Subject: Line follower kits for the schools robotics league

Our education authority runs a robotics league for secondary schools. We will tender for 300 kits a year of a small two-wheel robot that follows a line on the floor by itself. Pupils build it, program it and race it, and the schools keep it running for several seasons.

The line is black tape, 19 mm wide, on white boards in sports halls at 15 to 30 °C. Joints between boards can stand up by 1 mm. The robot must fit a start box 180 mm long and 130 mm wide, and weigh no more than 250 g ready to run. League rules for the fast class ask for 5000 rpm at the unloaded wheels on 12 V. From standing it should reach 2 m/s within the first metre. It must notice an obstacle ahead, and count the distance run in steps of 15 mm or finer.

Our lessons use the Arduino Nano: 18 x 44.5 mm, two rows of 15 pins 15.24 mm apart, mini USB. The USB socket must be reachable on the finished robot. Our chargers take three-cell lithium polymer packs with a four-way balance plug of 2.5 mm pitch. One charge should last 20 minutes of practice.

Pupils are not gentle. The robot must survive a hand pressing on it above the wheels with 50 N, and a wall hit at the nose with 100 N. A plug pushed on the wrong way or in the wrong place must not damage anything. Schools must be able to change a wheel, a motor or a sensor with common hand tools and without soldering.

The award goes largely on price. We aim for €120 a kit, without tax and with the battery included. We do not want to pay for tooling that 300 kits a year cannot carry.

# The design

**What the race and the classroom ask**

Reaching 2 m/s in 1 m takes v²/2s = 2 m/s². At the 250 g limit that is 0.5 N at the floor, or 5.9 mN m on each 47 mm wheel. The handling loads are 50 N down over the axle and 100 N rearward at the nose. Plugging in adds two more: at about 1.5 N a pin, the controller's 30 pins take 45 N and an eleven-way sensor plug takes 16.5 N.

**1. Enough push at 5000 rpm**

Each wheel has its own motor, and the robot steers by the difference in speed, so there is no steering joint.

- I choose a bought 16 mm, 12 V gearmotor with two stages of 23:10, which is 5.3:1.
- At 0.6 A it gives 4.1 mN m/A x 0.6 A x 5.3 x 80% = 10 mN m at the wheel. That covers the 5.9 needed.
- Both wheels together push with 2 x 10 / 23.5 = 0.85 N.
- The same motor driving the wheel directly would push with only 0.21 N and turn five times too fast.
- Stalled, the pair could push with 3.2 N. The tyres carry about 1.6 N of weight, so they slip first.

**2. Weight on the tyres, eyes ahead**

The axle is at the back and the line sensor at the front. The sensor's eyes are 128.5 mm ahead of the axle, which gives 64 ms of warning at 2 m/s. A sensor 40 mm ahead would make a shorter robot but give only 20 ms. The start box allows the length.

The battery lies directly ahead of the motors, centred at x = 26 mm, so about 79% of its weight rests on the tyres. At the nose most of it would rest on the casters.

**3. Carrying the nose without crowding the sensor**

With a single central ball behind the 74.9 mm sensor board, the eyes would cross each board joint well before the ball lifted them. Two bought 3/8 in ball casters at y = ±48.4 mm flank the board instead, only 3.4 mm behind the eyes.

- The eyes are 3.2 mm above the floor, and the caster jaws, the lowest fixed point, 2.5 mm.
- To climb a 1 mm joint, a 9.5 mm ball needs 0.78 of its load as push. With a third of 250 g on the balls that is 0.64 N, against 0.85 N available.
- The price is four contact points, so on a twisted floor one of them goes light.

**4. Seeing the tape, the obstacle and the distance**

- Eight reflectance sensors at 9.525 mm pitch put at least one eye, usually two, over 19 mm tape.
- An infrared obstacle sensor is taped to the nose.
- A twelve-pole magnet ring on the right wheel passes a Hall latch. One edge comes every π x 47 / 12 = 12.3 mm.
- A second encoder would cost another ring, board and lead, so I fit one.

**5. A body without tooling**

A mould of only €6,000 for the chassis would add €20 to each kit in the first year. The four body pieces are therefore printed in PLA.

- The casters need a seat 10.5 mm above the floor, but the deck's underside is at 7.5 mm. In one piece, the caster wings would hang over the print bed and need support. A separate front bar on top of the deck lets both print flat.
- The deck is 3 mm thick. If all 45 N of the controller's push falls at x = 76 mm, the moment between axle and casters is 1,340 N mm. That gives about 22 MPa at the rail tops, against about 45 MPa for the print.
- The edge rails stand 1.6 mm above the deck and add a third to its stiffness. It still sags about 3 mm under that push.
- A tab, 20 x 1.6 mm, meets the wall first. 100 N gives it 3.1 MPa.

**6. Holding two round motors in a print**

The motors lie tail to tail, with 24 mm between the cans for wiring. Each can rests on one flat, and a single cover presses on the other.

- The cover stops 0.4 mm above the towers, so its four screws squeeze the cans and can be tightened again when the plastic creeps.
- Two keys under each can enter its dimples and stop it moving outward. The gearbox shoulder stops it moving inward.

**7. A wheel that schools can change**

Bought wheels with a 1/2 in hexagon fit a turned aluminium hub. A circlip holds the wheel, and an M3 set screw holds the hub on the 3 mm shaft. The tyre's middle overhangs the gearbox by 9.75 mm. Under the hand load, 26 N on each wheel gives about 210 MPa at the shaft's 2.3 mm clip groove. With the hand at one end of the cover, the near wheel takes 41 N and the groove about 330 MPa, before its notch effect. The motor's maker must state the steel's yield strength; a soft shaft would have to give way to a hardened one. 

**8. Power that forgives wrong plugs**

- The supply is a three-cell, 400 mAh pack. One carrier board holds the protection, whose small parts are not drawn, the regulator and the sockets.
- A stalled motor draws 2.2 A. One TB6612 module gives 1.2 A a channel, so two are stacked in parallel for 2.4 A.
- Each motor has a resettable fuse that holds 0.6 A and trips by 1.2 A.
- The slide switch is rated at 0.5 A, so it works a transistor that carries the main current.
- A reversed battery plug only leaves the robot off. Sensor plugs are keyed against being turned round, and the two kinds of three-way plug against each other, unless set one pin off.
- Motor plugs with pins would enter both of the pack's plugs, which runs a motor without its fuse; jammed, it would turn 2.2 A x 12 V = 26 W into heat and could burn a pupil. The motor plugs therefore have sockets, as the pack's plugs do, at 2 mm pitch, which fits none of the 2.54 mm pins. Their boxed headers are 5.9 mm wide, so the pack's plugs, 6 and 11.4 mm wide, cannot enter. They are rated at 2 A, and a stalled motor's 2.2 A lasts only until its fuse opens. The price is a low plug between battery and drivers: a screwdriver's tip presses it home, and both leads together draw it out.
- Both of the pack's plugs and the three-way plugs would fit on the controller's programming pins, and the battery would damage it. A six-way socket strip, its own pins clipped flush, is glued over them as a cap. A spare controller needs one too.
- Four gaps remain. A three-way plug still fits on the empty ribbon header, beside its key, and the ribbon's plug fits on the empty encoder header, whose key finds its groove. So does the obstacle sensor's plug, one pin off. The pin order of these headers has still to be worked out so that no such slip joins a supply to ground or to an output. The drivers and the controller also fit their sockets turned round, which can damage them. Before release one unused pin of each must be clipped off and its hole in the socket filled, and spares need the same pin clipped; the model doesn't show this yet.
- Motor leads arch over the battery. The encoder lead is tied to the left rail, and the sensor ribbon's slack is folded under a tie.

**Making**

- Chassis, front bar, motor cover and sensor spacer: printed, each laid so that its working faces need no support.
- Hubs: turned from bar, milled to the hexagon, cross-drilled and tapped.
- Carrier and encoder boards: etched FR4, delivered soldered.
- Sensor pad: cut from foam tape.
- Bought: gearmotors, wheels, casters, magnet ring, controller, drivers, sensors, battery, plugs and screws. One 2.2 x 6.5 mm screw serves both boards and the spacer.

**Assembly and service**

1. Slide the line sensor into its spacer and screw the spacer under the nose.
2. Bolt the casters to the bar. Set the bar on the deck's pegs and bolt through the whole stack.
3. Lay in the motors and screw down the cover, then fit the encoder board.
4. Stretch the magnet ring onto the right wheel. Fit the wheels to their hubs, then the hubs to the shafts.
5. Screw down the carrier, supporting the deck by hand, and plug in drivers and controller, its cap already glued on.
6. Tape on the obstacle sensor, then plug in and tie the sensor leads. Set the battery on its tape, plug in the motors over it, and plug in the battery last.

A wheel comes off with one set screw. A motor needs its wheel and the four cover screws removed. The line sensor comes out downward with its spacer, after two M2 and two small screws.

**Check against the brief**

| Target | Verdict |
|---|---|
| 180 x 130 mm | Met: 160 x 115 mm, over nose tab and hub ends |
| 250 g | To be tested: estimate 210 g, but with solid prints the parts add up to about 250 g, so a lighter infill must be fixed first |
| 5000 rpm at 12 V | Not shown: the motor is rated at exactly 5000, with nothing left for scatter, so its maker must guarantee that as a minimum; the pack's nominal 11.1 V gives about 4,600 |
| 2 m/s in 1 m | To be tested: 0.85 N on 250 g needs about 0.6 m |
| 19 mm tape | Met: at least one eye is over it anywhere within the array's 67 mm |
| 1 mm joints | To be tested: 0.64 N needed, 0.85 N available |
| Obstacle ahead | To be tested for range |
| 15 mm distance steps | Met: 12.3 mm. Only the right wheel is read, so a closed lap differs from the centreline by 2π x 51 = 320 mm |
| Nano, USB reachable | Met: socket faces right, between wheel and caster |
| Charger | Met: three cells, four-way balance plug of 2.5 mm pitch |
| 20 minutes | To be tested: 0.4 Ah / 0.66 A is about 36 minutes |
| 50 N hand | To be tested: shaft as in 7; the block is estimated at 25 MPa, with 1.1° of camber that springs back |
| 100 N wall | To be tested: 3.1 MPa in the tab, but the motors' inertia also bends the deck and the battery pulls on its tape |
| Wrong plugs | Missed where the drivers or the controller are turned round in their sockets, until these are keyed as in 8. To be tested, once the pin order is set: a three-way plug on the ribbon header, and the ribbon's or the obstacle sensor's plug on the encoder header. The pack's plugs fit neither the motor plugs, their headers nor the capped programming pins, as in 8; swapped motor plugs only make the robot run backwards |
| Hand tools, no soldering | Met if spare motors and obstacle sensors come with lead and plug, and the line sensor and encoder as soldered boards; a new wheel also needs circlip pliers |
| 15 to 30 °C | To be tested: cans run about 12 K over the room. Full rated torque held for minutes would soften the PLA: 2 W heats a can by some 70 K, and the fuses hold that current. This stays open: the software must limit such runs, or chassis and cover need a plastic that stands about 100 °C |
| Several seasons | Not shown: the makers must give the life of motors, tyres and battery, all of which can be replaced |
| €120 | Not costed; served by prints without tooling, bought drive parts and a single encoder. Bought parts, prints, hubs and boards must be priced for 300 kits before the tender |

design.py (build123d, millimetres) builds the pieces and their assembly, and ends with product, the parts list, where each made piece names the folder of its shop programs. Its other words: bodies: what moves as one, the first standing still; joins: how the copies of a body hold; joints: a tree, each at 0 in the pose drawn; holds_by: the pair that keeps a setting, or hand, or load; stops: copies that meet at the end of a range; couples: gears, screws, belts and cables; rolls: how it runs on the floor; cables: drawn only; order: each copy with the way it comes from, and how far; show: about six seconds of the product at work; along: threaded on before the wire is fixed; in_place: wound, tied or threaded where it sits; yearly: how many are made in a year; spec: the ratings, loads, sizes and flows of such a product; drives: what moves each axis. Part 1 of 2:

FILE: design.py
"""Two-wheel line follower. x is forward, y to the robot's left; the origin is on the floor under the middle of the axle."""
import math

from build123d import *


# ---- Wheel and hub
WHEEL_D, WHEEL_W, TRACK, TREAD_EDGE = 47, 10.2, 102, 1
AXLE = WHEEL_D / 2
CORE_D, RIM_BORE, BOSS_D, BOSS_W, WEB, DISH_R, BOSS_R, CORE_EDGE = 38, 32.4, 20.6, 8.6, 2.4, 2.5, 1, 0.6
BEAD_H, BEAD_W, BEAD_R, BEAD_KEYS, BEAD_NOTCH_R = 1, 2.4, 0.6, 12, 2.5  # notched bead that keys the tyre
DRAFT = math.tan(math.radians(1))
HEX, HEX_R = 12.7, 0.8  # 1/2 in hexagon wheel mount
HUB_HEX, HUB_CORNERS, HUB_END_D, HUB_L = HEX - 0.15, 14.2, 12.5, 15.8
COLLAR_D, COLLAR_L, HUB_EDGE = 16.5, 5, 0.6
CLIP_T, GROOVE_D, GROOVE_W, WHEEL_PLAY = 0.9, 11.9, 1.1, 0.2  # for a 1/2 in external circlip, SH-50
GROOVE_END = COLLAR_L + BOSS_W + CLIP_T + WHEEL_PLAY
SHAFT_D, SHAFT_FLAT, SHAFT_L = 3, 1, 10.5  # 3 mm D-shaft, 2.5 over the flat
SET_D, SET_TAP_DRILL, SET_L, SET_Z, SET_DRILL_DEPTH = 3, 2.5, 6, 2.5, 9.2  # M3 set screw
# The encoder ring is stretched 3% over the right wheel's boss; at 5000 rpm it grows by less than 1%
RING_D, RING_BORE, RING_T, RING_EDGE = 28, 20, 3, 0.7
HUB_Y = TRACK / 2 - BOSS_W / 2 - COLLAR_L

# ---- Gearmotor: z runs along the shaft from the gearbox's face
GEARBOX_D, GEARBOX_L = 16, 10.5
CAN_D, CAN_FLATS, CAN_L, CAN_WALL, CAP_L = 15.5, 12, 18.6, 0.6, 2
TAIL = -GEARBOX_L - CAN_L
SLEEVE_BORE, FRONT_PLATE, SPIGOT, BACK_PLATE, POST_X = 15, 1.4, 0.8, 1.5, 5.5
MODULE, PINION, GEAR, SHIFT = 0.25, 10, 23, 0.3  # two stages of 2.3:1
GEAR_CENTRES = MODULE * (PINION + GEAR) / 2
FIRST_STAGE, SECOND_STAGE, GEAR_W = -8.6, -5.8, 2
ROTOR_SHAFT_D, GEAR_PIN_D, ROTOR_BUSH_D, NOSE_D, OUTPUT_BUSH_D = 1.5, 1.2, 4, 5, 4.5
ARMATURE_D, ARMATURE_Z, ARMATURE_L, COMMUTATOR_D = 9.8, -22, 8.5, 3.2
TOOTH_W, COIL_T = 1.6, 1.4  # insulated laminations of 0.5; each tooth carries 175 turns of 0.11 wire
DIMPLE_SIZE, DIMPLE_DEPTH, DIMPLE_PITCH = (1.6, 5), 0.5, 4.6  # two magnet stops pressed into each flat of the can
DIMPLE_Z = ARMATURE_Z + ARMATURE_L / 2
TAG_Y, TAG_L = 5, 2.2

# ---- Chassis: heights are from its underside
DECK_Z, DECK_T, DECK_W, DECK_TAIL = 7.5, 3, 70.4, -14
DECK_TOP = DECK_Z + DECK_T
BLOCK_L, BLOCK_W, TOWER_H, WINDOW_W = 23.5, 61.5, 22.6, 26
GEARBOX_Y = BLOCK_W / 2 + GEARBOX_L
# Each can lies on one flat and the cover's land bears on the other. The cover stays clear of the towers, so that its screws,
# an eighth of a turn past snug, squeeze each can with about 140 N and can be taken up again.
COVER_T, COVER_EDGE, COVER_SCREWS, CLAMP_GAP = 2.2, 0.8, (18.2, 41), 0.4
COVER_Z = DECK_Z + TOWER_H + CLAMP_GAP
PLAY, LEAD_IN, SEAT_KEY_H, LAND_SETBACK = 0.2, 0.4, 0.4, 1
SEAT_W, SEAT_Z, LAND_H = CAN_D + PLAY, AXLE - CAN_FLATS / 2, COVER_Z - AXLE - CAN_FLATS / 2
BAY_END, BAY_W, RIM_W, RIM_H = 41.7, 84.6, 2.2, 6
RAIL_W, RAIL_H = 2.7, 4.6
NOSE_START, NOSE_END, NOSE_W, NOSE_FLARE = 114, 134.3, 81, 4
TAB_L, TAB_W, TAB_T = 2.2, 20, 1.6
SLOT_X, SLOT_Y, SLOT_W = (58, 111.5), 23, 5
OPENING_X, OPENING_W = (88, 111.5), 12.6  # its rear end lies under the carrier
CARRIER_BOSS_D, BOSS_H = 5.6, 1.8  # leaves 1 mm under the carrier's clipped leads
M2_HOLE = 2.3
COVER_HOLE, COVER_PILOT, TAPPING_HOLE, PILOT_HOLE = 2.7, 2, 2.4, 1.7  # for thread-forming screws of 2.5 and 2.2
SMALL_SCREW_D, SMALL_SCREW_L = 2.2, 6.5  # one screw for carrier, encoder board and spacer; each bites 2 d or more

# ---- Front bar and casters
BAR_T, BAR_W, BAR_BACK, BAR_MIDDLE, BAR_R, BAR_EDGE = 3.6, 111, 116.5, 112.5, 11, 1.2
BAR_TOP = DECK_TOP + BAR_T
PEG_X, PEG_PITCH, PEG_D, PEG_H = 116.4, 30, 4.8, 2.4  # two pegs on the deck locate the bar and take the spacer's screws
PEG_SLOT = 1  # the right peg's hole is so much longer than wide, for the scatter of two prints
BALL_D, BALL_PLAY, MOUTH_Z, LIP_Z = 9.5, 0.2, 2.5, 2.7
CASTER_X, CASTER_Y, CASTER_TURN, CASTER_PITCH = 125.1, 48.4, 35, 13.5
CASTER_D, FLANGE_T, FLANGE_END_R, JAW_GAP, JAW_ROOT_R = 12.2, 2, 2.4, 4.5, 0.4

# ---- Line sensor and obstacle sensor
PITCH, PIN, PIN_HOLE, CLIPPED = 2.54, 0.64, 1, 0.8  # 0.1 in headers; leads are clipped after soldering
PIN_GRIP = PIN - 0.04  # a sprung contact closes a little further than its pin is thick
ARRAY_L, ARRAY_W, ARRAY_T, ARRAY_BACK = 74.9, 12.7, 1, 119
ARRAY_SCREW_X, ARRAY_SCREW_PITCH, ARRAY_HOLE = 121.4, 71.12, 2.2
EYE_X, EYE_PITCH, EYES, EYE_H = 128.5, 9.525, 8, 1.7
SPACER_BACK, SPACER_EAR, SPACER_H, SPACER_KEY = 112.8, 5, 1.6, (3.6, 8, 1)
HEAD_ROOM, HEAD_RECESS = 5, 0.5  # the seats of the spacer's screw heads
LEDGE_L, LEDGE_REACH, LEDGE_T, LEDGE_PLAY = PEG_PITCH - HEAD_ROOM, 2, 1.5, 0.15  # under the board's rear edge, beside its header
ARRAY_TOP = DECK_Z - SPACER_H
RIBBON_WAYS, RISER_AT, RISER_H, RISER_SLOT = 11, (122.3, -4.8), 3 * PITCH, (4.4, 30.5)
OBSTACLE_AT, OBSTACLE_SIZE, TAPE_T = (121.7, 22.9), (8.4, 11.6, 8.8), 0.5

# ---- Battery
PACK_AT, PACK_SIZE, PACK_R, PACK_SKIN = (26.3, -3.6), (26, 55, 14), 2.2, 0.7
PAD_SIZE, PAD_T, PAD_RECESS = (20, 50), 1.6, 0.6  # hook-and-loop tape
PACK_Z = DECK_TOP - PAD_RECESS + PAD_T
CELL_T, CELL_GAP, PACK_WINDOW = 3.8, 0.6, (20, 8)

# ---- Carrier board and what stands on it, placed in the robot's x and y
BOARD_T, CARRIER_T, CARRIER_AT, CARRIER_SIZE = 1.6, 1.2, (68, -6.5), (50, 51)
PIN_TAIL, ENCODER_TAIL = CARRIER_T + CLIPPED, BOARD_T + CLIPPED
CARRIER_Z = DECK_TOP + BOSS_H
CARRIER_TOP = CARRIER_Z + CARRIER_T
CARRIER_SCREWS = [(56.6, -21), (76.1, -14), (72, 14.5)]
CARRIER_RESTS, REST_W = [(45, 16), (90.4, 16), (90.4, -14), (45, -8)], 2.4
SOCKET_H, STRIP_H, HEADER_H, MODULE_ROWS = 8.5, 2.5, 1.5, 15.24
NANO_AT, NANO_SIZE, NANO_WAYS = (76.1, -12), (18, 44.5), 15
NANO_Z = CARRIER_TOP + SOCKET_H + STRIP_H
DRIVER_AT, DRIVER_SIZE, DRIVER_WAYS, DRIVER_STACK = (56.6, -20), (18.2, 21.4), 8, 3.4
DRIVER_Z = CARRIER_TOP + SOCKET_H
RIBBON_AT, OBSTACLE_PLUG_AT, ENCODER_PLUG_AT, JUMPER_AT = (88, -17.08), (84, 14.4), (80.5, 14.4), (88.1, 8.7)
MOTOR_PLUGS_AT, PACK_PLUG_AT = [(44.8, -21), (44.8, -27.3)], (51.3, 8.6)
POWER_SWITCH_AT, POWER_SWITCH_SIZE, POWER_TRAVEL, POWER_PITCH = (75.8, -29.4), (11.6, 7.4, 6), 4, 3
START_SWITCH_AT, START_SWITCH_SIZE, START_TRAVEL = (51.3, 2.2), (8.6, 3.7, 3.9), 2
REGULATOR_AT, CAPACITOR_AT, CAPACITOR_PITCH = (51, 14), (61, 14.7), 2
PLUG_H, RED_PLUG_SIZE, PIN_L = 14, (3.4, 6, 15.5), 6
# All plugs have socket contacts, so no two leads mate. The motors' boxed headers are too narrow for the battery's plugs,
# and a motor plug's ribs find their slots one way round only
MOTOR_PITCH, MOTOR_PIN, MOTOR_PIN_L, MOTOR_HEADER_SIZE, MOTOR_MOUTH, MOTOR_FLOOR = 2, 0.5, 3.6, (4.5, 5.9, 6), (3.3, 4.9), 1.2
MOTOR_PLUG_H, MOTOR_CONTACT_L, MOTOR_RIB_W, RCY_CHAMFER = 6.8, 4, 0.6, 0.9
KEY_WALL, KEY_PLAY, KEY_W, KEY_DEPTH = 0.6, 0.1, 0.4, 0.7
RIBBON_KEY, OBSTACLE_KEY, ENCODER_KEY = -3.5 * PITCH, -PITCH / 2, PITCH / 2

# ---- Encoder board on the back of the right tower: its x is the robot's -y, its y is up
ENCODER_AT, ENCODER_SIZE, ENCODER_CORNER, HALL_HOLE = (-30, 22.6), (30, 13.4), 1, 0.7
ENCODER_SCREWS, ENCODER_HEADER_AT = [(-5.5, -3.7), (-5.5, 3.7)], (-13, 0.8)
HALL_AT, HALL_PITCH = (13.9, 0), 1.27  # on the board's front, 2 mm from the ring
ENCODER_PAD_T, ENCODER_PAD_W = 1.5, 10

BASE = (Align.CENTER, Align.CENTER, Align.MIN)
HANG = (Align.CENTER, Align.CENTER, Align.MAX)
SIDES = (1, -1)


def row(ways, pitch=PITCH):
    """Offsets of evenly spaced pins from their middle."""
    return [(k - (ways - 1) / 2) * pitch for k in range(ways)]


def along_y(at, ways, pitch=PITCH):
    return [(at[0], at[1] + d) for d in row(ways, pitch)]


def along_x(at, ways, pitch=PITCH):
    return [(at[0] + d, at[1]) for d in row(ways, pitch)]


def socket_rows(at):
    return [(at[0] + d, at[1]) for d in row(2, MODULE_ROWS)]


def module_pins(at, ways):
    """A module's pins in the order of their numbers: down the rear row, up the front row."""
    rear, front = socket_rows(at)
    return along_y(rear, ways)[::-1] + along_y(front, ways)


def caster_place(side, z=0):
    return Location((CASTER_X, side * CASTER_Y, z), (0, 0, -side * CASTER_TURN))


JUMPERS_AT = along_x(JUMPER_AT, 2)  # two links share the motors' current
BOOST_GROUND_AT = (JUMPER_AT[0], JUMPER_AT[1] - 2 * PITCH)  # a solder hole for the optional boost converter's return
COVER_HOLES = [(x, y) for y in row(2, COVER_SCREWS[1]) for x in row(2, COVER_SCREWS[0])]
ARRAY_HOLES = along_y((ARRAY_SCREW_X, 0), 2, ARRAY_SCREW_PITCH)
PEGS_AT = along_y((PEG_X, RISER_AT[1]), 2, PEG_PITCH)
SPACER_KEY_AT = (SPACER_BACK + SPACER_KEY[0] / 2, RISER_AT[1])
CASTER_HOLES = [tuple((caster_place(side) * Pos(d, 0)).position)[:2] for side in SIDES for d in row(2, CASTER_PITCH)]
CARRIER_PINS = {
    "A1": module_pins(NANO_AT, NANO_WAYS), "A2": module_pins(DRIVER_AT, DRIVER_WAYS),
    "J1": along_x(PACK_PLUG_AT, 2), "J2": along_y(MOTOR_PLUGS_AT[0], 2, MOTOR_PITCH), "J3": along_y(MOTOR_PLUGS_AT[1], 2, MOTOR_PITCH),
    "J4": along_y(RIBBON_AT, RIBBON_WAYS), "J5": along_y(OBSTACLE_PLUG_AT, 3), "J6": along_y(ENCODER_PLUG_AT, 3),
    "J7": [pin for at in JUMPERS_AT for pin in along_y(at, 2)], "TP1": [BOOST_GROUND_AT],
    "SW1": along_x(POWER_SWITCH_AT, 3, POWER_PITCH), "SW2": along_x(START_SWITCH_AT, 3),
    "U1": along_x(REGULATOR_AT, 3)[::-1], "C1": along_x(CAPACITOR_AT, 2, CAPACITOR_PITCH)}
ENCODER_PINS = {"U1": along_y(HALL_AT, 3, HALL_PITCH)[::-1], "J1": along_y(ENCODER_HEADER_AT, 3)}


# ================================================================ Printed pieces
def make_chassis():
    front, axle, floor = BLOCK_L / 2, AXLE - DECK_Z, SEAT_Z - DECK_Z
    with BuildPart() as chassis:
        # Deck: motor platform, battery bay, waist and nose
        with BuildSketch() as plan:
            half = [(DECK_TAIL, BLOCK_W / 2), (front, BLOCK_W / 2), (front, BAY_W / 2), (BAY_END, BAY_W / 2), (BAY_END, DECK_W / 2),
                    (NOSE_START, DECK_W / 2), (NOSE_START, NOSE_W / 2), (NOSE_END, NOSE_W / 2)]
            Polygon(*[(x, -y) for x, y in half], *half[::-1], align=None)
            fillet([v for v in plan.vertices() if abs(v.X - NOSE_START) < 0.01 and abs(v.Y) < DECK_W / 2 + 0.01], NOSE_FLARE)
            fillet([v for v in plan.vertices() if abs(v.Y) > NOSE_W / 2 - 0.01 and v.X > BAY_END + 1], 1)
        extrude(amount=DECK_T)
        with Locations((NOSE_END + TAB_L / 2, 0)):
            Box(TAB_L, TAB_W, TAB_T, align=BASE)
        # Rim of the battery bay, and the two edge rails
        with BuildSketch():
            with Locations(((front + BAY_END) / 2, 0)):
                Rectangle(BAY_END - front, BAY_W)
                Rectangle(BAY_END - front - 2 * RIM_W, BAY_W - 2 * RIM_W, mode=Mode.SUBTRACT)
            Rectangle(BLOCK_L + 4 * RIM_W, BLOCK_W + 2, mode=Mode.SUBTRACT)
        extrude(amount=RIM_H)
        rail_end = BAR_MIDDLE - 0.2
        with Locations(*along_y(((BAY_END + rail_end) / 2, 0), 2, DECK_W - RAIL_W)):
            Box(rail_end - BAY_END, RAIL_W, RAIL_H, align=BASE)
        # Motor towers, the right one with a pad for the encoder board
        with Locations(*along_y((0, 0), 2, (BLOCK_W + WINDOW_W) / 2)):
            Box(BLOCK_L, (BLOCK_W - WINDOW_W) / 2, TOWER_H, align=BASE)
        with Locations((-front, -BLOCK_W / 2)):
            Box(ENCODER_PAD_T, ENCODER_PAD_W, ENCODER_AT[1] + ENCODER_SIZE[1] / 2 - DECK_Z, align=(Align.MAX, Align.MIN, Align.MIN))
        # Seats with a flat floor and a lead-in
        with BuildSketch(Plane.XZ):
            with Locations((0, axle)):
                Circle(SEAT_W / 2)
                Rectangle(SEAT_W, TOWER_H, align=(Align.CENTER, Align.MIN))
            with Locations((0, floor)):
                Rectangle(SEAT_W, TOWER_H, align=(Align.CENTER, Align.MIN), mode=Mode.INTERSECT)
            with Locations((0, TOWER_H)):
                Trapezoid(SEAT_W + 4 * LEAD_IN, 2 * LEAD_IN, 45, rotation=180)
        extrude(amount=BLOCK_W / 2, both=True, mode=Mode.SUBTRACT)
        # The cover's screws pass the cans in grooves and bite in the solid base below them
        with BuildSketch(Plane.XY.offset(floor)):
            with GridLocations(0, COVER_SCREWS[1], 1, 2):
                SlotCenterToCenter(COVER_SCREWS[0], COVER_HOLE)
        extrude(amount=TOWER_H, mode=Mode.SUBTRACT)
        with Locations(*[(*at, floor) for at in COVER_HOLES]):
            CounterSinkHole(COVER_PILOT / 2, COVER_HOLE / 2 - 0.05, floor, 60)
        # Two keys on each floor rise into the can's dimples and stop it along the axle
        with Locations((0, 0, floor)):
            with GridLocations(DIMPLE_PITCH, 2 * (GEARBOX_Y + DIMPLE_Z), 2, 2):
                Box(*[size - PLAY for size in DIMPLE_SIZE], SEAT_KEY_H, align=BASE)
        # Windows, and the slot for the line sensor's header
        with BuildSketch():
            with Locations(*along_y((sum(SLOT_X) / 2, 0), 2, 2 * SLOT_Y)):
                RectangleRounded(SLOT_X[1] - SLOT_X[0], SLOT_W, 0.6)
            with Locations((sum(OPENING_X) / 2, 0)):
                RectangleRounded(OPENING_X[1] - OPENING_X[0], OPENING_W, 0.6)
            with Locations(RISER_AT):
                Rectangle(*RISER_SLOT)
        extrude(amount=DECK_T, mode=Mode.SUBTRACT)
        # Recess for the battery's tape, bosses and rests under the carrier, and the bar's pegs
        with Locations((*PACK_AT, DECK_T - PAD_RECESS)):
            Box(*[size + 1 for size in PAD_SIZE], PAD_RECESS, align=BASE, mode=Mode.SUBTRACT)
        with Locations(*CARRIER_SCREWS):
            Cylinder(CARRIER_BOSS_D / 2, DECK_T + BOSS_H, align=BASE)
        with Locations(*CARRIER_RESTS):
            Box(REST_W, REST_W, DECK_T + BOSS_H, align=BASE)
        with Locations(*PEGS_AT):
            Cylinder(PEG_D / 2, DECK_T + PEG_H, align=BASE)
        chamfer(chassis.edges(Select.LAST).group_by(Axis.Z)[-1], LEAD_IN)
        # Screw holes and the pocket for the spacer's key, each with its lead-in
        with Locations(*[(*at, DECK_T + BOSS_H) for at in CARRIER_SCREWS]):
            CounterSinkHole(PILOT_HOLE / 2, TAPPING_HOLE / 2, DECK_T + BOSS_H, 90)
        for holes, d in ((PEGS_AT, PILOT_HOLE), (ARRAY_HOLES, M2_HOLE)):
            with Locations(*[Pos(*at) * UPSIDE_DOWN for at in holes]):
                CounterSinkHole(d / 2, d / 2 + LEAD_IN, DECK_T + PEG_H, 90)
        with Locations(SPACER_KEY_AT):
            Box(*[size + PLAY for size in SPACER_KEY], align=BASE, mode=Mode.SUBTRACT)
        chamfer(chassis.edges(Select.LAST).group_by(Axis.Z)[0], LEAD_IN)
        with Locations(*[Pos(0, 0, -DECK_Z) * ENCODER * Pos(*at) for at in ENCODER_SCREWS]):
            CounterSinkHole(PILOT_HOLE / 2, TAPPING_HOLE / 2, front - 3, 90)
    return chassis.part


def make_front_bar():
    with BuildPart() as bar:
        with BuildSketch() as plan:
            half = [(BAR_MIDDLE, DECK_W / 2), (BAR_BACK, DECK_W / 2 + NOSE_FLARE), (BAR_BACK, BAR_W / 2), (NOSE_END, BAR_W / 2)]
            Polygon(*[(x, -y) for x, y in half], *half[::-1], align=None)
            fillet(plan.vertices().group_by(Axis.X)[-1], BAR_R)
            fillet([v for v in plan.vertices() if abs(v.X - BAR_BACK) < 0.01 and abs(v.Y) < BAR_W / 2 - 1], 6)
        extrude(amount=BAR_T)
        fillet([e for e in bar.edges().group_by(Axis.Z)[-1] if e.center().X > BAR_BACK + 1], BAR_EDGE)
        with Locations(RISER_AT):
            Box(*RISER_SLOT, BAR_T, align=BASE, mode=Mode.SUBTRACT)
        # Screw holes, led in from below
        with Locations(*[Pos(*at) * UPSIDE_DOWN for at in ARRAY_HOLES + CASTER_HOLES]):
            CounterSinkHole(M2_HOLE / 2, M2_HOLE / 2 + 0.3, BAR_T, 90)
        # A blind hole on the left peg places the bar, and a blind slot on the right one keeps it square
        right_peg, left_peg = PEGS_AT
        with BuildSketch():
            with Locations(left_peg):
                Circle((PEG_D + PLAY) / 2)
            with Locations(right_peg):
                SlotCenterToCenter(PEG_SLOT, PEG_D + PLAY, rotation=90)
        extrude(amount=PEG_H + PLAY, mode=Mode.SUBTRACT)
        chamfer(bar.edges(Select.LAST).group_by(Axis.Z)[0], LEAD_IN)
    return bar.part


def make_motor_cover():
    with BuildPart() as cover:
        Box(BLOCK_L, BLOCK_W, COVER_T, align=BASE)
        # The rounded upper edge starts as a chamfer, since it lies on the printer's bed
        chamfer(cover.edges().group_by(Axis.Z)[-1], COVER_EDGE)
        fillet([e for e in cover.edges() if abs(e.center().Z - COVER_T + COVER_EDGE) < 0.01], 2 * COVER_EDGE)
        # The land enters both seats and bears on the cans' upper flats
        Box(SEAT_W - 2 * PLAY, BLOCK_W - 2 * LAND_SETBACK, LAND_H, align=HANG)
        chamfer(cover.edges().group_by(Axis.Z)[0], LEAD_IN)
        with Locations(*COVER_HOLES):
            Cylinder(COVER_HOLE / 2, COVER_T, align=BASE, mode=Mode.SUBTRACT)
    return cover.part


def make_sensor_spacer():
    """Built in the robot's x and y, the face that meets the board at z = 0. Its ledge takes the push of the ribbon's plug"""
    back, rear_edge = SPACER_BACK, ARRAY_BACK - LEDGE_PLAY
    from_back = (Align.MIN, Align.CENTER)
    with BuildPart() as spacer:
        with BuildSketch():
            with Locations((back, 0)):
                Rectangle(RISER_AT[0] - RISER_SLOT[0] / 2 - back, ARRAY_SCREW_PITCH, align=from_back)
            with Locations(*along_y((back, 0), 2, ARRAY_SCREW_PITCH)):
                Rectangle(ARRAY_SCREW_X - back, SPACER_EAR, align=from_back)
            with Locations(*ARRAY_HOLES):
                Circle(SPACER_EAR / 2)
                Circle(M2_HOLE / 2, mode=Mode.SUBTRACT)
        extrude(amount=SPACER_H)
        # A rib behind the board's rear edge, the ledge that reaches under it, and the key that enters the deck
        with Locations((back, 0)):
            Box(rear_edge - back, ARRAY_SCREW_PITCH + SPACER_EAR, ARRAY_T, align=(*from_back, Align.MAX))
        with BuildSketch(Plane.XZ.offset(-RISER_AT[1])) as hook:
            top, reach = -ARRAY_T - LEDGE_PLAY, ARRAY_BACK + LEDGE_REACH
            Polygon((back, 0), (back, top - LEDGE_T), (reach, top - LEDGE_T), (reach, top), (rear_edge, top), (rear_edge, 0), align=None)
            chamfer(hook.vertices().group_by(Axis.X)[-1].sort_by(Axis.Y)[-1], 0.3)
        extrude(amount=LEDGE_L / 2, both=True)
        with Locations((*SPACER_KEY_AT, SPACER_H)):
            Box(*SPACER_KEY, align=BASE)
        # Screw holes; the heads' seats are sunk into the rib, which runs on behind them
        with Locations(*[(*at, -ARRAY_T) for at in PEGS_AT]):
            Box(HEAD_ROOM, HEAD_ROOM, HEAD_RECESS, align=BASE, mode=Mode.SUBTRACT)
        with Locations(*PEGS_AT):
            Hole(TAPPING_HOLE / 2)
    return spacer.part


def ring(outer, bore, start, length):
    """A plain ring or bush along z."""
    with BuildPart() as part:
        with Locations((0, 0, start)):
            Cylinder(outer / 2, length, align=BASE)
            Cylinder(bore / 2, length, align=BASE, mode=Mode.SUBTRACT)
    return part.part


# ================================================================ Hub, and the bought wheel and caster
def make_wheel_core():
    face, boss, web, bead = WHEEL_W / 2, BOSS_W / 2, WEB / 2, BEAD_W / 2
    with BuildPart() as core:
        with BuildSketch(Plane.XZ) as section:
            half = [(0, boss), (BOSS_D / 2, boss), (BOSS_D / 2, web), (RIM_BORE / 2 - 8 * DRAFT * (face - web), web),
                    (RIM_BORE / 2, face), (CORE_D / 2 - DRAFT * (face - bead), face), (CORE_D / 2, bead), (CORE_D / 2 + BEAD_H - DRAFT * bead, bead)]
            Polygon(*[(r, -z) for r, z in half], (CORE_D / 2 + BEAD_H, 0), *half[::-1], align=None)
            for corner, radius in ((half[1], CORE_EDGE), (half[2], BOSS_R), (half[3], DISH_R), (half[4], CORE_EDGE), (half[6], BEAD_R)):
                fillet([v for v in section.vertices() if math.dist((v.X, abs(v.Y)), corner) < 0.01], radius)
        revolve(axis=Axis.Z)
        with PolarLocations(CORE_D / 2 + BEAD_H / 5 + BEAD_NOTCH_R, BEAD_KEYS, start_angle=180 / BEAD_KEYS):
            Cylinder(BEAD_NOTCH_R, WHEEL_W, mode=Mode.SUBTRACT)
        with BuildSketch() as mount:
            RegularPolygon(HEX / 2, 6, major_radius=False)
            fillet(mount.vertices(), HEX_R)
        extrude(amount=boss, both=True, taper=-0.5, mode=Mode.SUBTRACT)
    return core.part


def make_tyre():
    face = WHEEL_W / 2
    with BuildPart() as tyre:
        with BuildSketch(Plane.XZ) as section:
            inner, outer = (CORE_D + RIM_BORE) / 4, WHEEL_D / 2 - DRAFT * face
            Polygon((inner, -face), (outer, -face), (WHEEL_D / 2, 0), (outer, face), (inner, face), align=None)
            fillet([v for v in section.vertices() if abs(v.X - outer) < 0.01], TREAD_EDGE)
        revolve(axis=Axis.Z)
        add(make_wheel_core(), mode=Mode.SUBTRACT)
    return tyre.part


def make_hub():
    groove, edge = GROOVE_END - GROOVE_W, 0.3
    with BuildPart() as hub:
        with BuildSketch(Plane.XZ) as section:
            Polygon((SHAFT_D / 2 + edge, 0), (COLLAR_D / 2, 0), (COLLAR_D / 2, COLLAR_L), (HUB_CORNERS / 2, COLLAR_L), (HUB_CORNERS / 2, groove - 0.5),
                    (HUB_CORNERS / 2 - 0.5, groove), (GROOVE_D / 2, groove), (GROOVE_D / 2, GROOVE_END), (HUB_END_D / 2, GROOVE_END), (HUB_END_D / 2, HUB_L - edge),
                    (HUB_END_D / 2 - edge, HUB_L), (SHAFT_D / 2, HUB_L), (SHAFT_D / 2, edge), align=None)
            fillet([v for v in section.vertices() if abs(v.X - COLLAR_D / 2) < 0.01], HUB_EDGE)
        revolve(axis=Axis.Z)
        with BuildSketch(Plane.XY.offset(COLLAR_L)):
            Circle(COLLAR_D / 2)
            RegularPolygon(HUB_HEX / 2, 6, major_radius=False, mode=Mode.SUBTRACT)
        extrude(amount=HUB_L, mode=Mode.SUBTRACT)
        with Locations(Location((0, 0, SET_Z), (-90, 0, 0))):
            Cylinder(SET_D / 2, COLLAR_D / 2, align=BASE, mode=Mode.SUBTRACT)
            Cylinder(SET_TAP_DRILL / 2, SET_DRILL_DEPTH - COLLAR_D / 2, align=HANG, mode=Mode.SUBTRACT)
    return hub.part


def jaw_gap(height=DECK_TOP, root=0):
    """Along the flange: the gap that parts the two jaws and clears the screw heads, narrowing upward."""
    with BuildSketch(Plane.YZ, mode=Mode.PRIVATE) as gap:
        Trapezoid(JAW_GAP + 2 * DRAFT * DECK_TOP, height, 89, align=(Align.CENTER, Align.MIN))
        if root:
            fillet(gap.vertices().group_by(Axis.Y)[-1], root)
    return gap.sketch


def jaw_windows():
    """Behind each jaw's lip a window runs up through the flange."""
    socket = (BALL_D + BALL_PLAY) / 2
    centre = BALL_D - socket
    with BuildPart(mode=Mode.PRIVATE) as windows:
        with BuildSketch(Plane.XZ):
            with Locations((0, centre)):
                Circle(socket)
            Polygon((0, centre), (socket, centre), (socket + DRAFT * (DECK_TOP - centre), DECK_TOP), (0, DECK_TOP), align=None)
            with Locations((0, LIP_Z)):
                Rectangle(CASTER_D, DECK_TOP, align=(Align.MIN, Align.MIN), mode=Mode.INTERSECT)
        revolve(axis=Axis.Z)
        extrude(jaw_gap(), amount=CASTER_D, both=True, mode=Mode.SUBTRACT)
    return windows.part


def make_caster_housing():
    """Stands as fitted: z = 0 is the floor, and the flange lies under the bar."""
    under, socket = DECK_TOP - FLANGE_T, (BALL_D + BALL_PLAY) / 2
    centre = BALL_D - socket
    lip = math.sqrt(socket ** 2 - (centre - LIP_Z) ** 2)
    with BuildPart() as housing:
        # Two jaws with a lead-in under their lips
        with BuildSketch(Plane.XZ) as section:
            outer = CASTER_D / 2 - DRAFT * (under - centre)
            Polygon((lip, under), (lip, LIP_Z), (lip + 0.25, MOUTH_Z), (lip + 0.7, MOUTH_Z), (outer, centre - 0.4), (CASTER_D / 2, under), align=None)
            fillet(section.vertices().sort_by(Axis.X)[-2], 5)
        revolve(axis=Axis.Z)
        extrude(jaw_gap(under, JAW_ROOT_R), amount=CASTER_D, both=True, mode=Mode.SUBTRACT)
        # Flange, whose bridge is the ball's seat
        with BuildSketch(Plane.XY.offset(under)):
            Circle(CASTER_D / 2)
            SlotCenterToCenter(CASTER_PITCH, 2 * FLANGE_END_R)
            with Locations(*along_x((0, 0), 2, CASTER_PITCH)):
                Circle(M2_HOLE / 2, mode=Mode.SUBTRACT)
        extrude(amount=FLANGE_T)
        add(jaw_windows(), mode=Mode.SUBTRACT)
        with BuildSketch(Plane.XZ):
            with Locations((0, centre)):
                Circle(socket)
            with Locations((0, under - 0.2)):
                Rectangle(CASTER_D, FLANGE_T, align=(Align.MIN, Align.MIN), mode=Mode.INTERSECT)
        revolve(axis=Axis.Z, mode=Mode.SUBTRACT)
    return housing.part


def make_ball():
    with BuildPart() as ball:
        Sphere(BALL_D / 2)
    return ball.part


def make_circlip():
    with BuildPart() as clip:
        with BuildSketch():
            with Locations((0.35, 0)):
                Circle(GROOVE_D / 2 + 1.3)
            with PolarLocations(GROOVE_D / 2 + 1.2, 2, start_angle=153, angular_range=108):
                RectangleRounded(2.8, 4.4, 0.8)
            with PolarLocations(GROOVE_D / 2 + 1.4, 2, start_angle=153, angular_range=108):
                Circle(0.6, mode=Mode.SUBTRACT)
            Circle(GROOVE_D / 2, mode=Mode.SUBTRACT)
            Rectangle(GROOVE_D, 2, align=(Align.MAX, Align.CENTER), mode=Mode.SUBTRACT)
        extrude(amount=CLIP_T)
    return clip.part


def make_magnet_ring():
    with BuildPart() as magnet:
        add(ring(RING_D, RING_BORE, WEB / 2, RING_T))
        chamfer(magnet.edges().filter_by(GeomType.CIRCLE), RING_EDGE)
    return magnet.part


# ================================================================ Boards and pads
def make_carrier_board():
    with BuildPart() as board:
        with BuildSketch():
            Rectangle(*CARRIER_SIZE)
            with Locations((-CARRIER_AT[0], -CARRIER_AT[1])):
                with Locations(*CARRIER_SCREWS):
                    Circle(TAPPING_HOLE / 2, mode=Mode.SUBTRACT)
                with Locations(*[pin for pins in CARRIER_PINS.values() for pin in pins]):
                    Circle(PIN_HOLE / 2, mode=Mode.SUBTRACT)
        extrude(amount=CARRIER_T)
    return board.part


def make_encoder_board():
    with BuildPart() as board:
        with BuildSketch():
            RectangleRounded(*ENCODER_SIZE, ENCODER_CORNER)
            for holes, d in ((ENCODER_SCREWS, TAPPING_HOLE), (ENCODER_PINS["U1"], HALL_HOLE), (ENCODER_PINS["J1"], PIN_HOLE)):
                with Locations(*holes):
                    Circle(d / 2, mode=Mode.SUBTRACT)
        extrude(amount=BOARD_T)
    return board.part


def slab(length, width, height, corner=0):
    """A plain block that stands on z = 0."""
    with BuildPart() as part:
        with BuildSketch():
            RectangleRounded(length, width, corner) if corner else Rectangle(length, width)
        extrude(amount=height)
    return part.part


SENSOR_PAD_SIZE = (OBSTACLE_SIZE[0] - 1.4, OBSTACLE_SIZE[1] - 1.6)
PAD_CORNER = 1


def make_battery_pad():  # hook-and-loop tape
    return slab(*PAD_SIZE, PAD_T)


def make_sensor_pad():  # double-sided foam tape
    return slab(*SENSOR_PAD_SIZE, TAPE_T, PAD_CORNER)


# ================================================================ Bought gearmotor
def gear_face(teeth, shift, first_tooth):
    """Involute teeth of 20 degrees, with 0.04 of backlash in a pair."""
    pressure, pitch_r = math.radians(20), MODULE * teeth / 2
    base, root, tip = pitch_r * math.cos(pressure), pitch_r - (1.25 - shift) * MODULE, pitch_r + (1 + shift) * MODULE
    involute = lambda a: math.tan(a) - a
    thickness = MODULE * (math.pi / 2 + 2 * shift * math.tan(pressure)) - 0.02
    half_angle = lambda r: thickness / (2 * pitch_r) + involute(pressure) - involute(math.acos(min(base / r, 1)))
    radii = [root, max(base, (root + pitch_r) / 2), (pitch_r + tip) / 2, tip]
    with BuildSketch(mode=Mode.PRIVATE) as face:
        with BuildLine():
            for k in range(teeth):
                middle = math.radians(first_tooth + 360 * k / teeth)
                point = lambda r, side, turn=0: (r * math.cos(middle + turn + side * half_angle(r)), r * math.sin(middle + turn + side * half_angle(r)))
                Spline(*[point(r, -1) for r in radii])
                Line(point(tip, -1), point(tip, 1))
                Spline(*[point(r, 1) for r in radii[::-1]])
                Line(point(root, 1), point(root, -1, 2 * math.pi / teeth))
        make_face()
    return face.sketch


def can_face(wall=0):
    with BuildSketch(mode=Mode.PRIVATE) as face:
        Circle(CAN_D / 2 - wall)
        Rectangle(CAN_FLATS - 2 * wall, CAN_D, mode=Mode.INTERSECT)
    return face.sketch


def make_motor_can():
    with BuildPart() as can:
        extrude(Pos(0, 0, -GEARBOX_L) * can_face(), amount=CAP_L - CAN_L)
        extrude(Pos(0, 0, -GEARBOX_L - CAN_WALL) * can_face(CAN_WALL), amount=-CAN_L, mode=Mode.SUBTRACT)
        with Locations((0, 0, -GEARBOX_L)):
            Cylinder(NOSE_D / 2, BACK_PLATE, align=BASE)
            Cylinder(ROTOR_BUSH_D / 2, 2 * BACK_PLATE, mode=Mode.SUBTRACT)
        with Locations((0, 0, DIMPLE_Z)):
            with PolarLocations(CAN_FLATS / 2, 2):
                with GridLocations(0, DIMPLE_PITCH, 1, 2):
                    Box(DIMPLE_DEPTH + CAN_WALL, *[size + CAN_WALL for size in DIMPLE_SIZE], align=(Align.MAX, Align.CENTER, Align.CENTER))
                    Box(2 * DIMPLE_DEPTH, *DIMPLE_SIZE, mode=Mode.SUBTRACT)
    return can.part


def make_motor_magnet():
    with BuildPart() as magnet:
        with BuildSketch(Plane.XY.offset(ARMATURE_Z - 1)):
            Circle(CAN_D / 2 - CAN_WALL)
            Circle(ARMATURE_D / 2 + 0.3, mode=Mode.SUBTRACT)
            Rectangle(9, CAN_D, align=(Align.CENTER, Align.MIN), mode=Mode.INTERSECT)
        extrude(amount=ARMATURE_L + 2)
    return magnet.part


def make_brush_cap():
    with BuildPart() as cap:
        extrude(Pos(0, 0, TAIL) * can_face(), amount=CAP_L)
        extrude(Pos(0, 0, TAIL) * can_face(CAN_WALL), amount=CAP_L + 1.5)
        extrude(Pos(0, 0, TAIL + CAP_L) * can_face(CAN_WALL + 0.8), amount=1.5, mode=Mode.SUBTRACT)
        with Locations((0, 0, TAIL)):
            Cylinder(ROTOR_BUSH_D / 2, CAP_L, align=BASE, mode=Mode.SUBTRACT)
            with PolarLocations(TAG_Y, 2, start_angle=90):
                with Locations((0, -COMMUTATOR_D / 2 - 0.15)):
                    Box(1.6, 0.3, CAP_L, align=BASE, mode=Mode.SUBTRACT)
    return cap.part


def make_brush():
    """A leaf that bears on the commutator, in one piece with its solder tag."""
    with BuildPart() as brush:
        with BuildSketch(Plane.YZ.offset(COMMUTATOR_D / 2)):
            with Locations((TAG_Y, TAIL - TAG_L)):
                Rectangle(1.6, TAG_L + CAP_L + 2, align=(Align.CENTER, Align.MIN))
            with Locations((-1, TAIL + CAP_L + 0.8)):
                Rectangle(TAG_Y + 1, 1.2, align=(Align.MIN, Align.MIN))
        extrude(amount=0.3)
    return brush.part


def make_rotor_bush():
    return ring(ROTOR_BUSH_D, ROTOR_SHAFT_D + 0.04, 0, CAP_L)


def make_rotor_shaft():
    with BuildPart() as shaft:
        with Locations((0, 0, TAIL - 0.5)):
            Cylinder(ROTOR_SHAFT_D / 2, FIRST_STAGE + GEAR_W + 0.2 - TAIL + 0.5, align=BASE)
        with Locations((0, 0, -GEARBOX_L - CAN_WALL)):
            Cylinder(1.4, 0.8, align=HANG)
    return shaft.part


def make_armature():
    with BuildPart() as stack:
        with BuildSketch(Plane.XY.offset(ARMATURE_Z)):
            Circle(ARMATURE_D / 2)
            Circle(ARMATURE_D / 2 - 0.7, mode=Mode.SUBTRACT)
            with PolarLocations(ARMATURE_D / 2, 3, start_angle=60):
                Rectangle(3, 1.4, mode=Mode.SUBTRACT)
            with PolarLocations(2.8, 3):
                Rectangle(3.4, TOOTH_W)
            Circle(1.5)
            Circle(ROTOR_SHAFT_D / 2, mode=Mode.SUBTRACT)
        extrude(amount=ARMATURE_L)
    return stack.part


def make_winding():
    with BuildPart() as coil:
        with BuildSketch(Plane.YZ.offset(1.55)):
            with Locations((0, ARMATURE_Z + ARMATURE_L / 2)):
                RectangleRounded(TOOTH_W + 2 * COIL_T, ARMATURE_L + 2 * COIL_T, COIL_T)
                Rectangle(TOOTH_W, ARMATURE_L, mode=Mode.SUBTRACT)
        extrude(amount=2)
    return coil.part


def make_commutator():
    start, length = TAIL + CAP_L + 0.1, 3.4
    with BuildPart() as commutator:
        add(ring(COMMUTATOR_D, ROTOR_SHAFT_D, start, length))
        with Locations((0, 0, start)):
            with PolarLocations(COMMUTATOR_D / 2, 3, start_angle=90):
                Box(0.8, 0.2, length, align=BASE, mode=Mode.SUBTRACT)
    return commutator.part


def make_pinion():
    with BuildPart() as pinion:
        extrude(Pos(0, 0, FIRST_STAGE - 0.2) * gear_face(PINION, SHIFT, 90), amount=GEAR_W + 0.4)
        Hole(ROTOR_SHAFT_D / 2, depth=GEARBOX_L)
    return pinion.part


def make_cluster_gear():
    with BuildPart() as cluster:
        extrude(Pos(0, 0, FIRST_STAGE) * gear_face(GEAR, -SHIFT, -90 + 180 / GEAR), amount=GEAR_W)
        extrude(Pos(0, 0, FIRST_STAGE + GEAR_W) * gear_face(PINION, SHIFT, -90), amount=SECOND_STAGE - FIRST_STAGE + 0.1)
        with Locations((0, 0, BACK_PLATE - GEARBOX_L + 0.05)):
            Cylinder(1, GEARBOX_L - BACK_PLATE - FRONT_PLATE - SPIGOT - 0.1, align=BASE)
        Hole(GEAR_PIN_D / 2 + 0.02, depth=GEARBOX_L)
    return cluster.part


def make_output_gear():
    with BuildPart() as gear:
        extrude(Pos(0, 0, SECOND_STAGE) * gear_face(GEAR, -SHIFT, 90 + 180 / GEAR), amount=GEAR_W)
        Hole(SHAFT_D / 2 - 0.02, depth=GEARBOX_L)
    return gear.part


def make_gear_pin():
    with BuildPart() as pin:
        with Locations((0, 0, -GEARBOX_L)):
            Cylinder(GEAR_PIN_D / 2, GEARBOX_L - 0.6, align=BASE)
    return pin.part


def make_gearbox_back_plate():
    with BuildPart() as plate:
        add(ring(SLEEVE_BORE, NOSE_D, -GEARBOX_L, BACK_PLATE))
        with Locations(*[(x, 0, -FRONT_PLATE - SPIGOT) for x in (POST_X, -POST_X)]):
            Cylinder(1.5, GEARBOX_L - FRONT_PLATE - SPIGOT, align=HANG)
            Cylinder(0.8, 4, align=HANG, mode=Mode.SUBTRACT)
        with Locations((0, GEAR_CENTRES)):
            Hole(GEAR_PIN_D / 2, depth=GEARBOX_L)
    return plate.part


def make_gearbox_sleeve():
    with BuildPart() as sleeve:
        add(ring(GEARBOX_D, SLEEVE_BORE, -GEARBOX_L, GEARBOX_L - FRONT_PLATE))
        chamfer(sleeve.edges().filter_by(GeomType.CIRCLE).group_by(SortBy.RADIUS)[-1], 0.2)
    return sleeve.part


def make_gearbox_front_plate():
    with BuildPart() as plate:
        Cylinder(GEARBOX_D / 2, FRONT_PLATE, align=HANG)
        chamfer(plate.edges().filter_by(GeomType.CIRCLE), 0.25)
        Cylinder(SLEEVE_BORE / 2, FRONT_PLATE + SPIGOT, align=HANG)
        Hole(OUTPUT_BUSH_D / 2)
        with Locations((POST_X, 0), (-POST_X, 0)):
            CounterBoreHole(0.85, 1.6, 1.1)
        with Locations((0, GEAR_CENTRES, -0.6)):
            Cylinder(GEAR_PIN_D / 2, 2, align=HANG, mode=Mode.SUBTRACT)
    return plate.part


def make_gearbox_screw():
    with BuildPart() as screw:
        with Locations((0, 0, -1.1)):
            Cylinder(1.5, 1, align=BASE)
            Cylinder(0.8, 4, align=HANG)
        Box(0.4, 3, 0.6, align=HANG, mode=Mode.SUBTRACT)
    return screw.part


def make_output_bush():
    return ring(OUTPUT_BUSH_D, SHAFT_D, SECOND_STAGE + GEAR_W + 0.05, -SECOND_STAGE - GEAR_W - 0.05)


def make_output_shaft():
    with BuildPart() as shaft:
        with Locations((0, 0, SECOND_STAGE)):
            Cylinder(SHAFT_D / 2 - 0.02, SHAFT_L - SECOND_STAGE, align=BASE)
        chamfer(shaft.edges().sort_by(Axis.Z)[-1], 0.3)
        add(ring(SHAFT_D + 1, 2.3, 0.05, 0.3), mode=Mode.SUBTRACT)
        with Locations((0, SHAFT_FLAT, 1.2)):
            Box(SHAFT_D, 1, SHAFT_L, align=(Align.CENTER, Align.MIN, Align.MIN), mode=Mode.SUBTRACT)
    return shaft.part


def make_shaft_clip():
    with BuildPart() as clip:
        add(ring(5.4, 2.3, 0.05, 0.3))
        Box(2, 4, 1, align=(Align.CENTER, Align.MAX, Align.MIN), mode=Mode.SUBTRACT)
    return clip.part


def make_motor_capacitor():
    """A 10 nF disc whose leads lie on the two tags."""
    lead_z = TAIL - 1.2
    with BuildPart() as capacitor:
        with Locations((0, 0, lead_z - 1.2)):
            Cylinder(2, 1.8)
        with PolarLocations(0, 2):
            with Locations((COMMUTATOR_D / 2 - 0.4, 0.6, lead_z - 0.7)):
                Box(0.4, TAG_Y - 0.2, 0.4, align=(Align.MIN, Align.MIN, Align.MIN))
    return capacitor.part


# ================================================================ Bought modules and sensors
def module_board(size, ways, corner_holes=False):
    with BuildPart() as board:
        with BuildSketch():
            Rectangle(*size)
            with Locations(*module_pins((0, 0), ways)):
                Rectangle(PIN, PIN, mode=Mode.SUBTRACT)
            if corner_holes:
                with GridLocations(MODULE_ROWS, size[1] - 2.8, 2, 2):
                    Circle(0.85, mode=Mode.SUBTRACT)
        extrude(amount=BOARD_T)
    return board.part


def make_module_pin(rise):
    """A square pin from 4.5 inside the socket up through the module, with its solder cone."""
    with BuildPart() as pin:
        with Locations((0, 0, -4.5)):
            Box(PIN, PIN, 4.5 + rise + 1.1, align=BASE)
        with Locations((0, 0, rise)):
            Cone(0.85, 0.5, 0.7, align=BASE)
    return pin.part


def make_pin_strip():
    with BuildPart() as strip:
        with BuildSketch():
            Rectangle(PITCH, NANO_WAYS * PITCH)
            with GridLocations(0, PITCH, 1, NANO_WAYS):
                Rectangle(PIN, PIN, mode=Mode.SUBTRACT)
        extrude(amount=STRIP_H)
    return strip.part


def make_chip(length, width, height):
    with BuildPart() as chip:
        with Locations((0, 0, 0.3)):
            Box(length, width, height - 0.3, align=BASE)
        chamfer(chip.edges().group_by(Axis.Z)[-1], 0.2)
    return chip.part


def make_chip_leads(span, count, pitch, four_sides):
    with BuildPart() as leads:
        with BuildSketch():
            Rectangle(2, count * pitch)
            with GridLocations(0, pitch, 1, count):
                Rectangle(span, pitch / 2)
            if four_sides:
                with GridLocations(pitch, 0, count, 1):
                    Rectangle(pitch / 2, span)
                Rectangle(count * pitch, count * pitch)
        extrude(amount=0.3)
    return leads.part


def make_usb_socket():  # USB mini B, mouth toward -y
    with BuildPart() as socket:
        with BuildSketch(Plane.XZ) as mouth:
            Polygon((-3.3, 0), (3.3, 0), (3.3, 1.2), (3.85, 1.9), (3.85, 3.9), (-3.85, 3.9), (-3.85, 1.9), (-3.3, 1.2), align=None)
            fillet(mouth.vertices().group_by(Axis.Y)[-1], 0.6)
        extrude(amount=4.6, both=True)
        with BuildSketch(Plane.XZ.offset(4.6)):
            offset(mouth.sketch_local, -0.35, kind=Kind.INTERSECTION)
            with Locations((0, 2.4)):
                Rectangle(5, 1.2, mode=Mode.SUBTRACT)
        extrude(amount=-6.5, mode=Mode.SUBTRACT)
        with BuildSketch(Plane.XY.offset(3.9)):
            with Locations((-2.8, -1.4), (2.8, -1.4), (-1, -1), (1, -1)):
                Rectangle(0.45, 4)
            with Locations((0, 0.8)):
                Rectangle(2, 0.45)
            with Locations((-1.9, -3.2), (1.9, -3.2)):
                Rectangle(2.2, 0.45)
        extrude(amount=-0.6, mode=Mode.SUBTRACT)
        with GridLocations(8, 5.4, 2, 2):
            Box(2.4, 1.8, 0.4, align=BASE)
    return socket.part


def make_reset_button():
    with BuildPart() as button:
        Box(6, 3.6, 1.7, align=BASE)
        Box(7.6, 1, 0.3, align=BASE)
        with BuildSketch(Plane.XY.offset(1.7)):
            RectangleRounded(3, 1.5, 0.3)
        extrude(amount=0.8)
    return button.part


def make_programming_header():
    with BuildPart() as header:
        Box(3 * PITCH, 2 * PITCH, STRIP_H, align=BASE)
        chamfer(header.edges().filter_by(Axis.Z), 0.4)
        with GridLocations(PITCH, PITCH, 3, 2):
            Box(PIN, PIN, STRIP_H + PIN_L, align=BASE)
    return header.part


def make_pin_cap():
    """A socket strip over the programming pins, its own pins clipped flush."""
    with BuildPart() as cap:
        Box(3 * PITCH, 2 * PITCH - 0.1, SOCKET_H, align=BASE)
        with GridLocations(PITCH, PITCH, 3, 2):
            Box(PIN_GRIP, PIN_GRIP, PIN_L + 0.5, align=BASE, mode=Mode.SUBTRACT)
    return cap.part


def make_array_board():
    """Built in the robot's x and y, its upper face at z = 0."""
    with BuildPart() as board:
        with BuildSketch():
            with Locations((ARRAY_BACK + ARRAY_W / 2, 0)):
                Rectangle(ARRAY_W, ARRAY_L)
            with Locations(*ARRAY_HOLES):
                Circle(ARRAY_HOLE / 2, mode=Mode.SUBTRACT)
            with Locations(*along_y(RISER_AT, RIBBON_WAYS)):
                Circle(PIN_HOLE / 2, mode=Mode.SUBTRACT)
        extrude(amount=-ARRAY_T)
    return board.part


def make_array_eye():
    """An infrared LED beside its phototransistor, looking down."""
    with BuildPart() as eye:
        Box(3.6, 2.9, EYE_H, align=HANG)
        with Locations((-0.85, 0, -EYE_H), (0.85, 0, -EYE_H)):
            Box(1.2, 1.9, 0.3, align=BASE, mode=Mode.SUBTRACT)
    return eye.part

def make_obstacle_sensor():
    depth, width, height = OBSTACLE_SIZE
    with BuildPart() as sensor:
        Box(depth, width, height, align=BASE)
        chamfer(sensor.edges().filter_by(Axis.Z).group_by(Axis.X)[-1], 1)
        chamfer(sensor.edges().group_by(Axis.Z)[-1], 0.3)
        # Emitter and receiver windows over two ports, and the lead's entry at the back
        with BuildSketch(Plane.YZ.offset(depth / 2)):
            with Locations((-2.4, 6), (2.4, 6)):
                RectangleRounded(3.8, 3.2, 0.5)
            with Locations((-2.4, 2.2), (2.4, 2.2)):
                Rectangle(2, 2)
        extrude(amount=-1.2, mode=Mode.SUBTRACT)
        with Locations((depth / 2 - 1.2, -2.4, 6), (depth / 2 - 1.2, 2.4, 6)):
            Cone(1.3, 0.8, 0.8, rotation=(0, 90, 0), align=BASE)
        with Locations((-depth / 2, 0, height / 2)):
            Box(3, 1.6, 4.2, mode=Mode.SUBTRACT)
    return sensor.part


# ================================================================ Bought parts on the boards, and plugs
def make_socket(ways, height=SOCKET_H, depth=PIN_L):
    with BuildPart() as socket:
        Box(PITCH, ways * PITCH + 0.4, height, align=BASE)
        with GridLocations(0, PITCH, 1, ways):
            Box(PIN, PIN, PIN_TAIL, align=HANG)
            with Locations((0, 0, height)):
                Box(PIN_GRIP, PIN_GRIP, depth, align=HANG, mode=Mode.SUBTRACT)
    return socket.part


def key_wall(ways, key):
    """The section of the wall behind a header's pins, with its tongue at key."""
    with BuildSketch(mode=Mode.PRIVATE) as wall:
        with Locations((-PITCH / 2 - KEY_PLAY, 0)):
            Rectangle(KEY_WALL, ways * PITCH, align=(Align.MAX, Align.CENTER))
            with Locations((0, key)):
                Rectangle(KEY_PLAY + KEY_DEPTH, KEY_W, align=(Align.MIN, Align.CENTER))
    return wall.sketch


def make_header(ways, wall=None, height=HEADER_H, tail=PIN_TAIL, rows=1):
    with BuildPart() as header:
        Box(rows * PITCH, ways * PITCH, height, align=BASE)
        with Locations((0, 0, -tail)):
            with GridLocations(PITCH, PITCH, rows, ways):
                Box(PIN, PIN, tail + height + PIN_L, align=BASE)
        if wall:
            Box(-wall.bounding_box().min.X, ways * PITCH, height, align=(Align.MAX, Align.CENTER, Align.MIN))
            extrude(wall, amount=height + PIN_L, dir=(0, 0, 1))
    return header.part


ANGLED_REACH = 1.5 + PITCH  # from the pins' tails to the face that the plug meets


def make_angled_header():
    with BuildPart() as header:
        with Locations((PITCH / 2 - ANGLED_REACH, 0, PITCH / 2)):
            Box(PITCH, 3 * PITCH, PITCH)
            with GridLocations(0, PITCH, 1, 3):
                Box(PITCH, PIN, PIN, mode=Mode.SUBTRACT)
        # The key wall runs beside the pins, off the board's edge
        with Locations((-ANGLED_REACH, 0, 0)):
            Box(1.5, 3 * PITCH, KEY_PLAY + KEY_WALL, align=(Align.MIN, Align.CENTER, Align.MAX))
        extrude(Location((-ANGLED_REACH, 0, PITCH / 2), (0, -90, 0)) * key_wall(3, ENCODER_KEY), amount=PIN_L, dir=(-1, 0, 0))
    return header.part


def make_angled_pin():
    """Rises from the board and turns toward -x."""
    with BuildPart() as pin:
        with Locations((PIN / 2, 0, PITCH / 2 + PIN / 2)):
            Box(PIN, PIN, ENCODER_TAIL + PITCH / 2 + PIN / 2, align=(Align.MAX, Align.CENTER, Align.MAX))
            Box(PIN / 2 + ANGLED_REACH + PIN_L, PIN, PIN, align=(Align.MAX, Align.CENTER, Align.MAX))
    return pin.part


CONTACT, CONTACT_Z, CONTACT_L = 1.5, 1, 10


def contact_ways(ways, height, pitch=PITCH):
    """A pin hole and a crimp contact's cavity for each way of a plug."""
    with GridLocations(0, pitch, 1, ways):
        Box(PIN, PIN, height, align=BASE, mode=Mode.SUBTRACT)
        with Locations((0, 0, CONTACT_Z)):
            Box(CONTACT, CONTACT, height, align=BASE, mode=Mode.SUBTRACT)


def key_groove(key):
    with Locations((-PITCH / 2, key)):
        Box(2 * (KEY_DEPTH + KEY_PLAY), KEY_W + 2 * KEY_PLAY, PIN_L + 0.5, align=BASE, mode=Mode.SUBTRACT)


def make_plug(ways, key, smooth_front=False):
    """The contacts' latch windows and the seams between the ways lie on the front, or else on the back."""
    face = -PITCH / 2 if smooth_front else PITCH / 2
    with BuildPart() as plug:
        Box(PITCH, ways * PITCH, PLUG_H, align=BASE)
        contact_ways(ways, PLUG_H)
        with Locations((face, 0)):
            with Locations((0, 0, 4)):
                with GridLocations(0, PITCH, 1, ways):
                    Box(1.2, 1.2, 1.6, align=BASE, mode=Mode.SUBTRACT)
            with GridLocations(0, PITCH, 1, ways - 1):
                Box(0.4, 0.25, PLUG_H, align=BASE, mode=Mode.SUBTRACT)
        key_groove(key)
    return plug.part


def red_plug_ways(height):
    contact_ways(2, height)
    with Locations((0, 0, height)):
        with GridLocations(0, PITCH, 1, 2):
            Box(2, 2, 4, align=HANG, mode=Mode.SUBTRACT)


def make_power_plug():  # JST RCY
    thickness, _, height = RED_PLUG_SIZE
    with BuildPart() as plug:
        Box(*RED_PLUG_SIZE, align=BASE)
        chamfer(plug.edges().filter_by(Axis.Z).group_by(Axis.X)[0], RCY_CHAMFER)
        red_plug_ways(height)
        with Locations((thickness / 2, 0)):
            Box(0.6, 2.4, height - 5, align=BASE, mode=Mode.SUBTRACT)
    return plug.part


def make_motor_header():  # JST PH
    depth, _, height = MOTOR_HEADER_SIZE
    with BuildPart() as header:
        Box(*MOTOR_HEADER_SIZE, align=BASE)
        with Locations((0, 0, MOTOR_FLOOR)):
            Box(*MOTOR_MOUTH, height, align=BASE, mode=Mode.SUBTRACT)
        with Locations((-depth / 2, 0, MOTOR_FLOOR)):
            with GridLocations(0, MOTOR_PITCH, 1, 2):
                Box(depth - MOTOR_MOUTH[0] + PLAY, MOTOR_RIB_W + PLAY, height, align=BASE, mode=Mode.SUBTRACT)
        with Locations((0, 0, -PIN_TAIL)):
            with GridLocations(0, MOTOR_PITCH, 1, 2):
                Box(MOTOR_PIN, MOTOR_PIN, PIN_TAIL + MOTOR_FLOOR + MOTOR_PIN_L, align=BASE)
    return header.part


def make_motor_plug():  # JST PH
    depth, width, height = MOTOR_HEADER_SIZE
    with BuildPart() as plug:
        Box(MOTOR_MOUTH[0] - PLAY, MOTOR_MOUTH[1] - PLAY, MOTOR_PLUG_H, align=BASE)
        with Locations((0, 0, MOTOR_PLUG_H)):
            Box(depth, width, MOTOR_FLOOR + MOTOR_PLUG_H - height - 0.1, align=HANG)
        with Locations((-depth / 2, 0)):
            with GridLocations(0, MOTOR_PITCH, 1, 2):
                Box(1, MOTOR_RIB_W, MOTOR_PLUG_H, align=(Align.MIN, Align.CENTER, Align.MIN))
        contact_ways(2, MOTOR_PLUG_H, MOTOR_PITCH)
    return plug.part


def make_contact():
    with BuildPart() as contact:
        with Locations((0, 0, CONTACT_Z)):
            Box(CONTACT, CONTACT, CONTACT_L, align=BASE)
        Box(PIN_GRIP, PIN_GRIP, PIN_L + 0.5, align=BASE, mode=Mode.SUBTRACT)
    return contact.part


def make_motor_contact():
    with BuildPart() as contact:
        with Locations((0, 0, CONTACT_Z)):
            Box(CONTACT, CONTACT, MOTOR_CONTACT_L, align=BASE)
        Box(MOTOR_PIN - 0.04, MOTOR_PIN - 0.04, MOTOR_PIN_L + 0.2, align=BASE, mode=Mode.SUBTRACT)
    return contact.part


def make_jumper():
    with BuildPart() as jumper:
        Box(PITCH - 0.1, 2 * PITCH - 0.1, PIN_L + 0.4, align=BASE)
        chamfer(jumper.edges().group_by(Axis.Z)[-1], 0.3)
        with GridLocations(0, PITCH, 1, 2):
            Box(PIN_GRIP, PIN_GRIP, PIN_L, align=BASE, mode=Mode.SUBTRACT)
    return jumper.part


def legs(count, pitch, rise=0, size=0.6, tail=PIN_TAIL):
    with Locations((0, 0, -tail)):
        with GridLocations(pitch, 0, count, 1):
            Box(size, size, tail + rise, align=BASE)


POWER_KNOB, POWER_KNOB_Z, POWER_FACE = 3, 3.2, -5
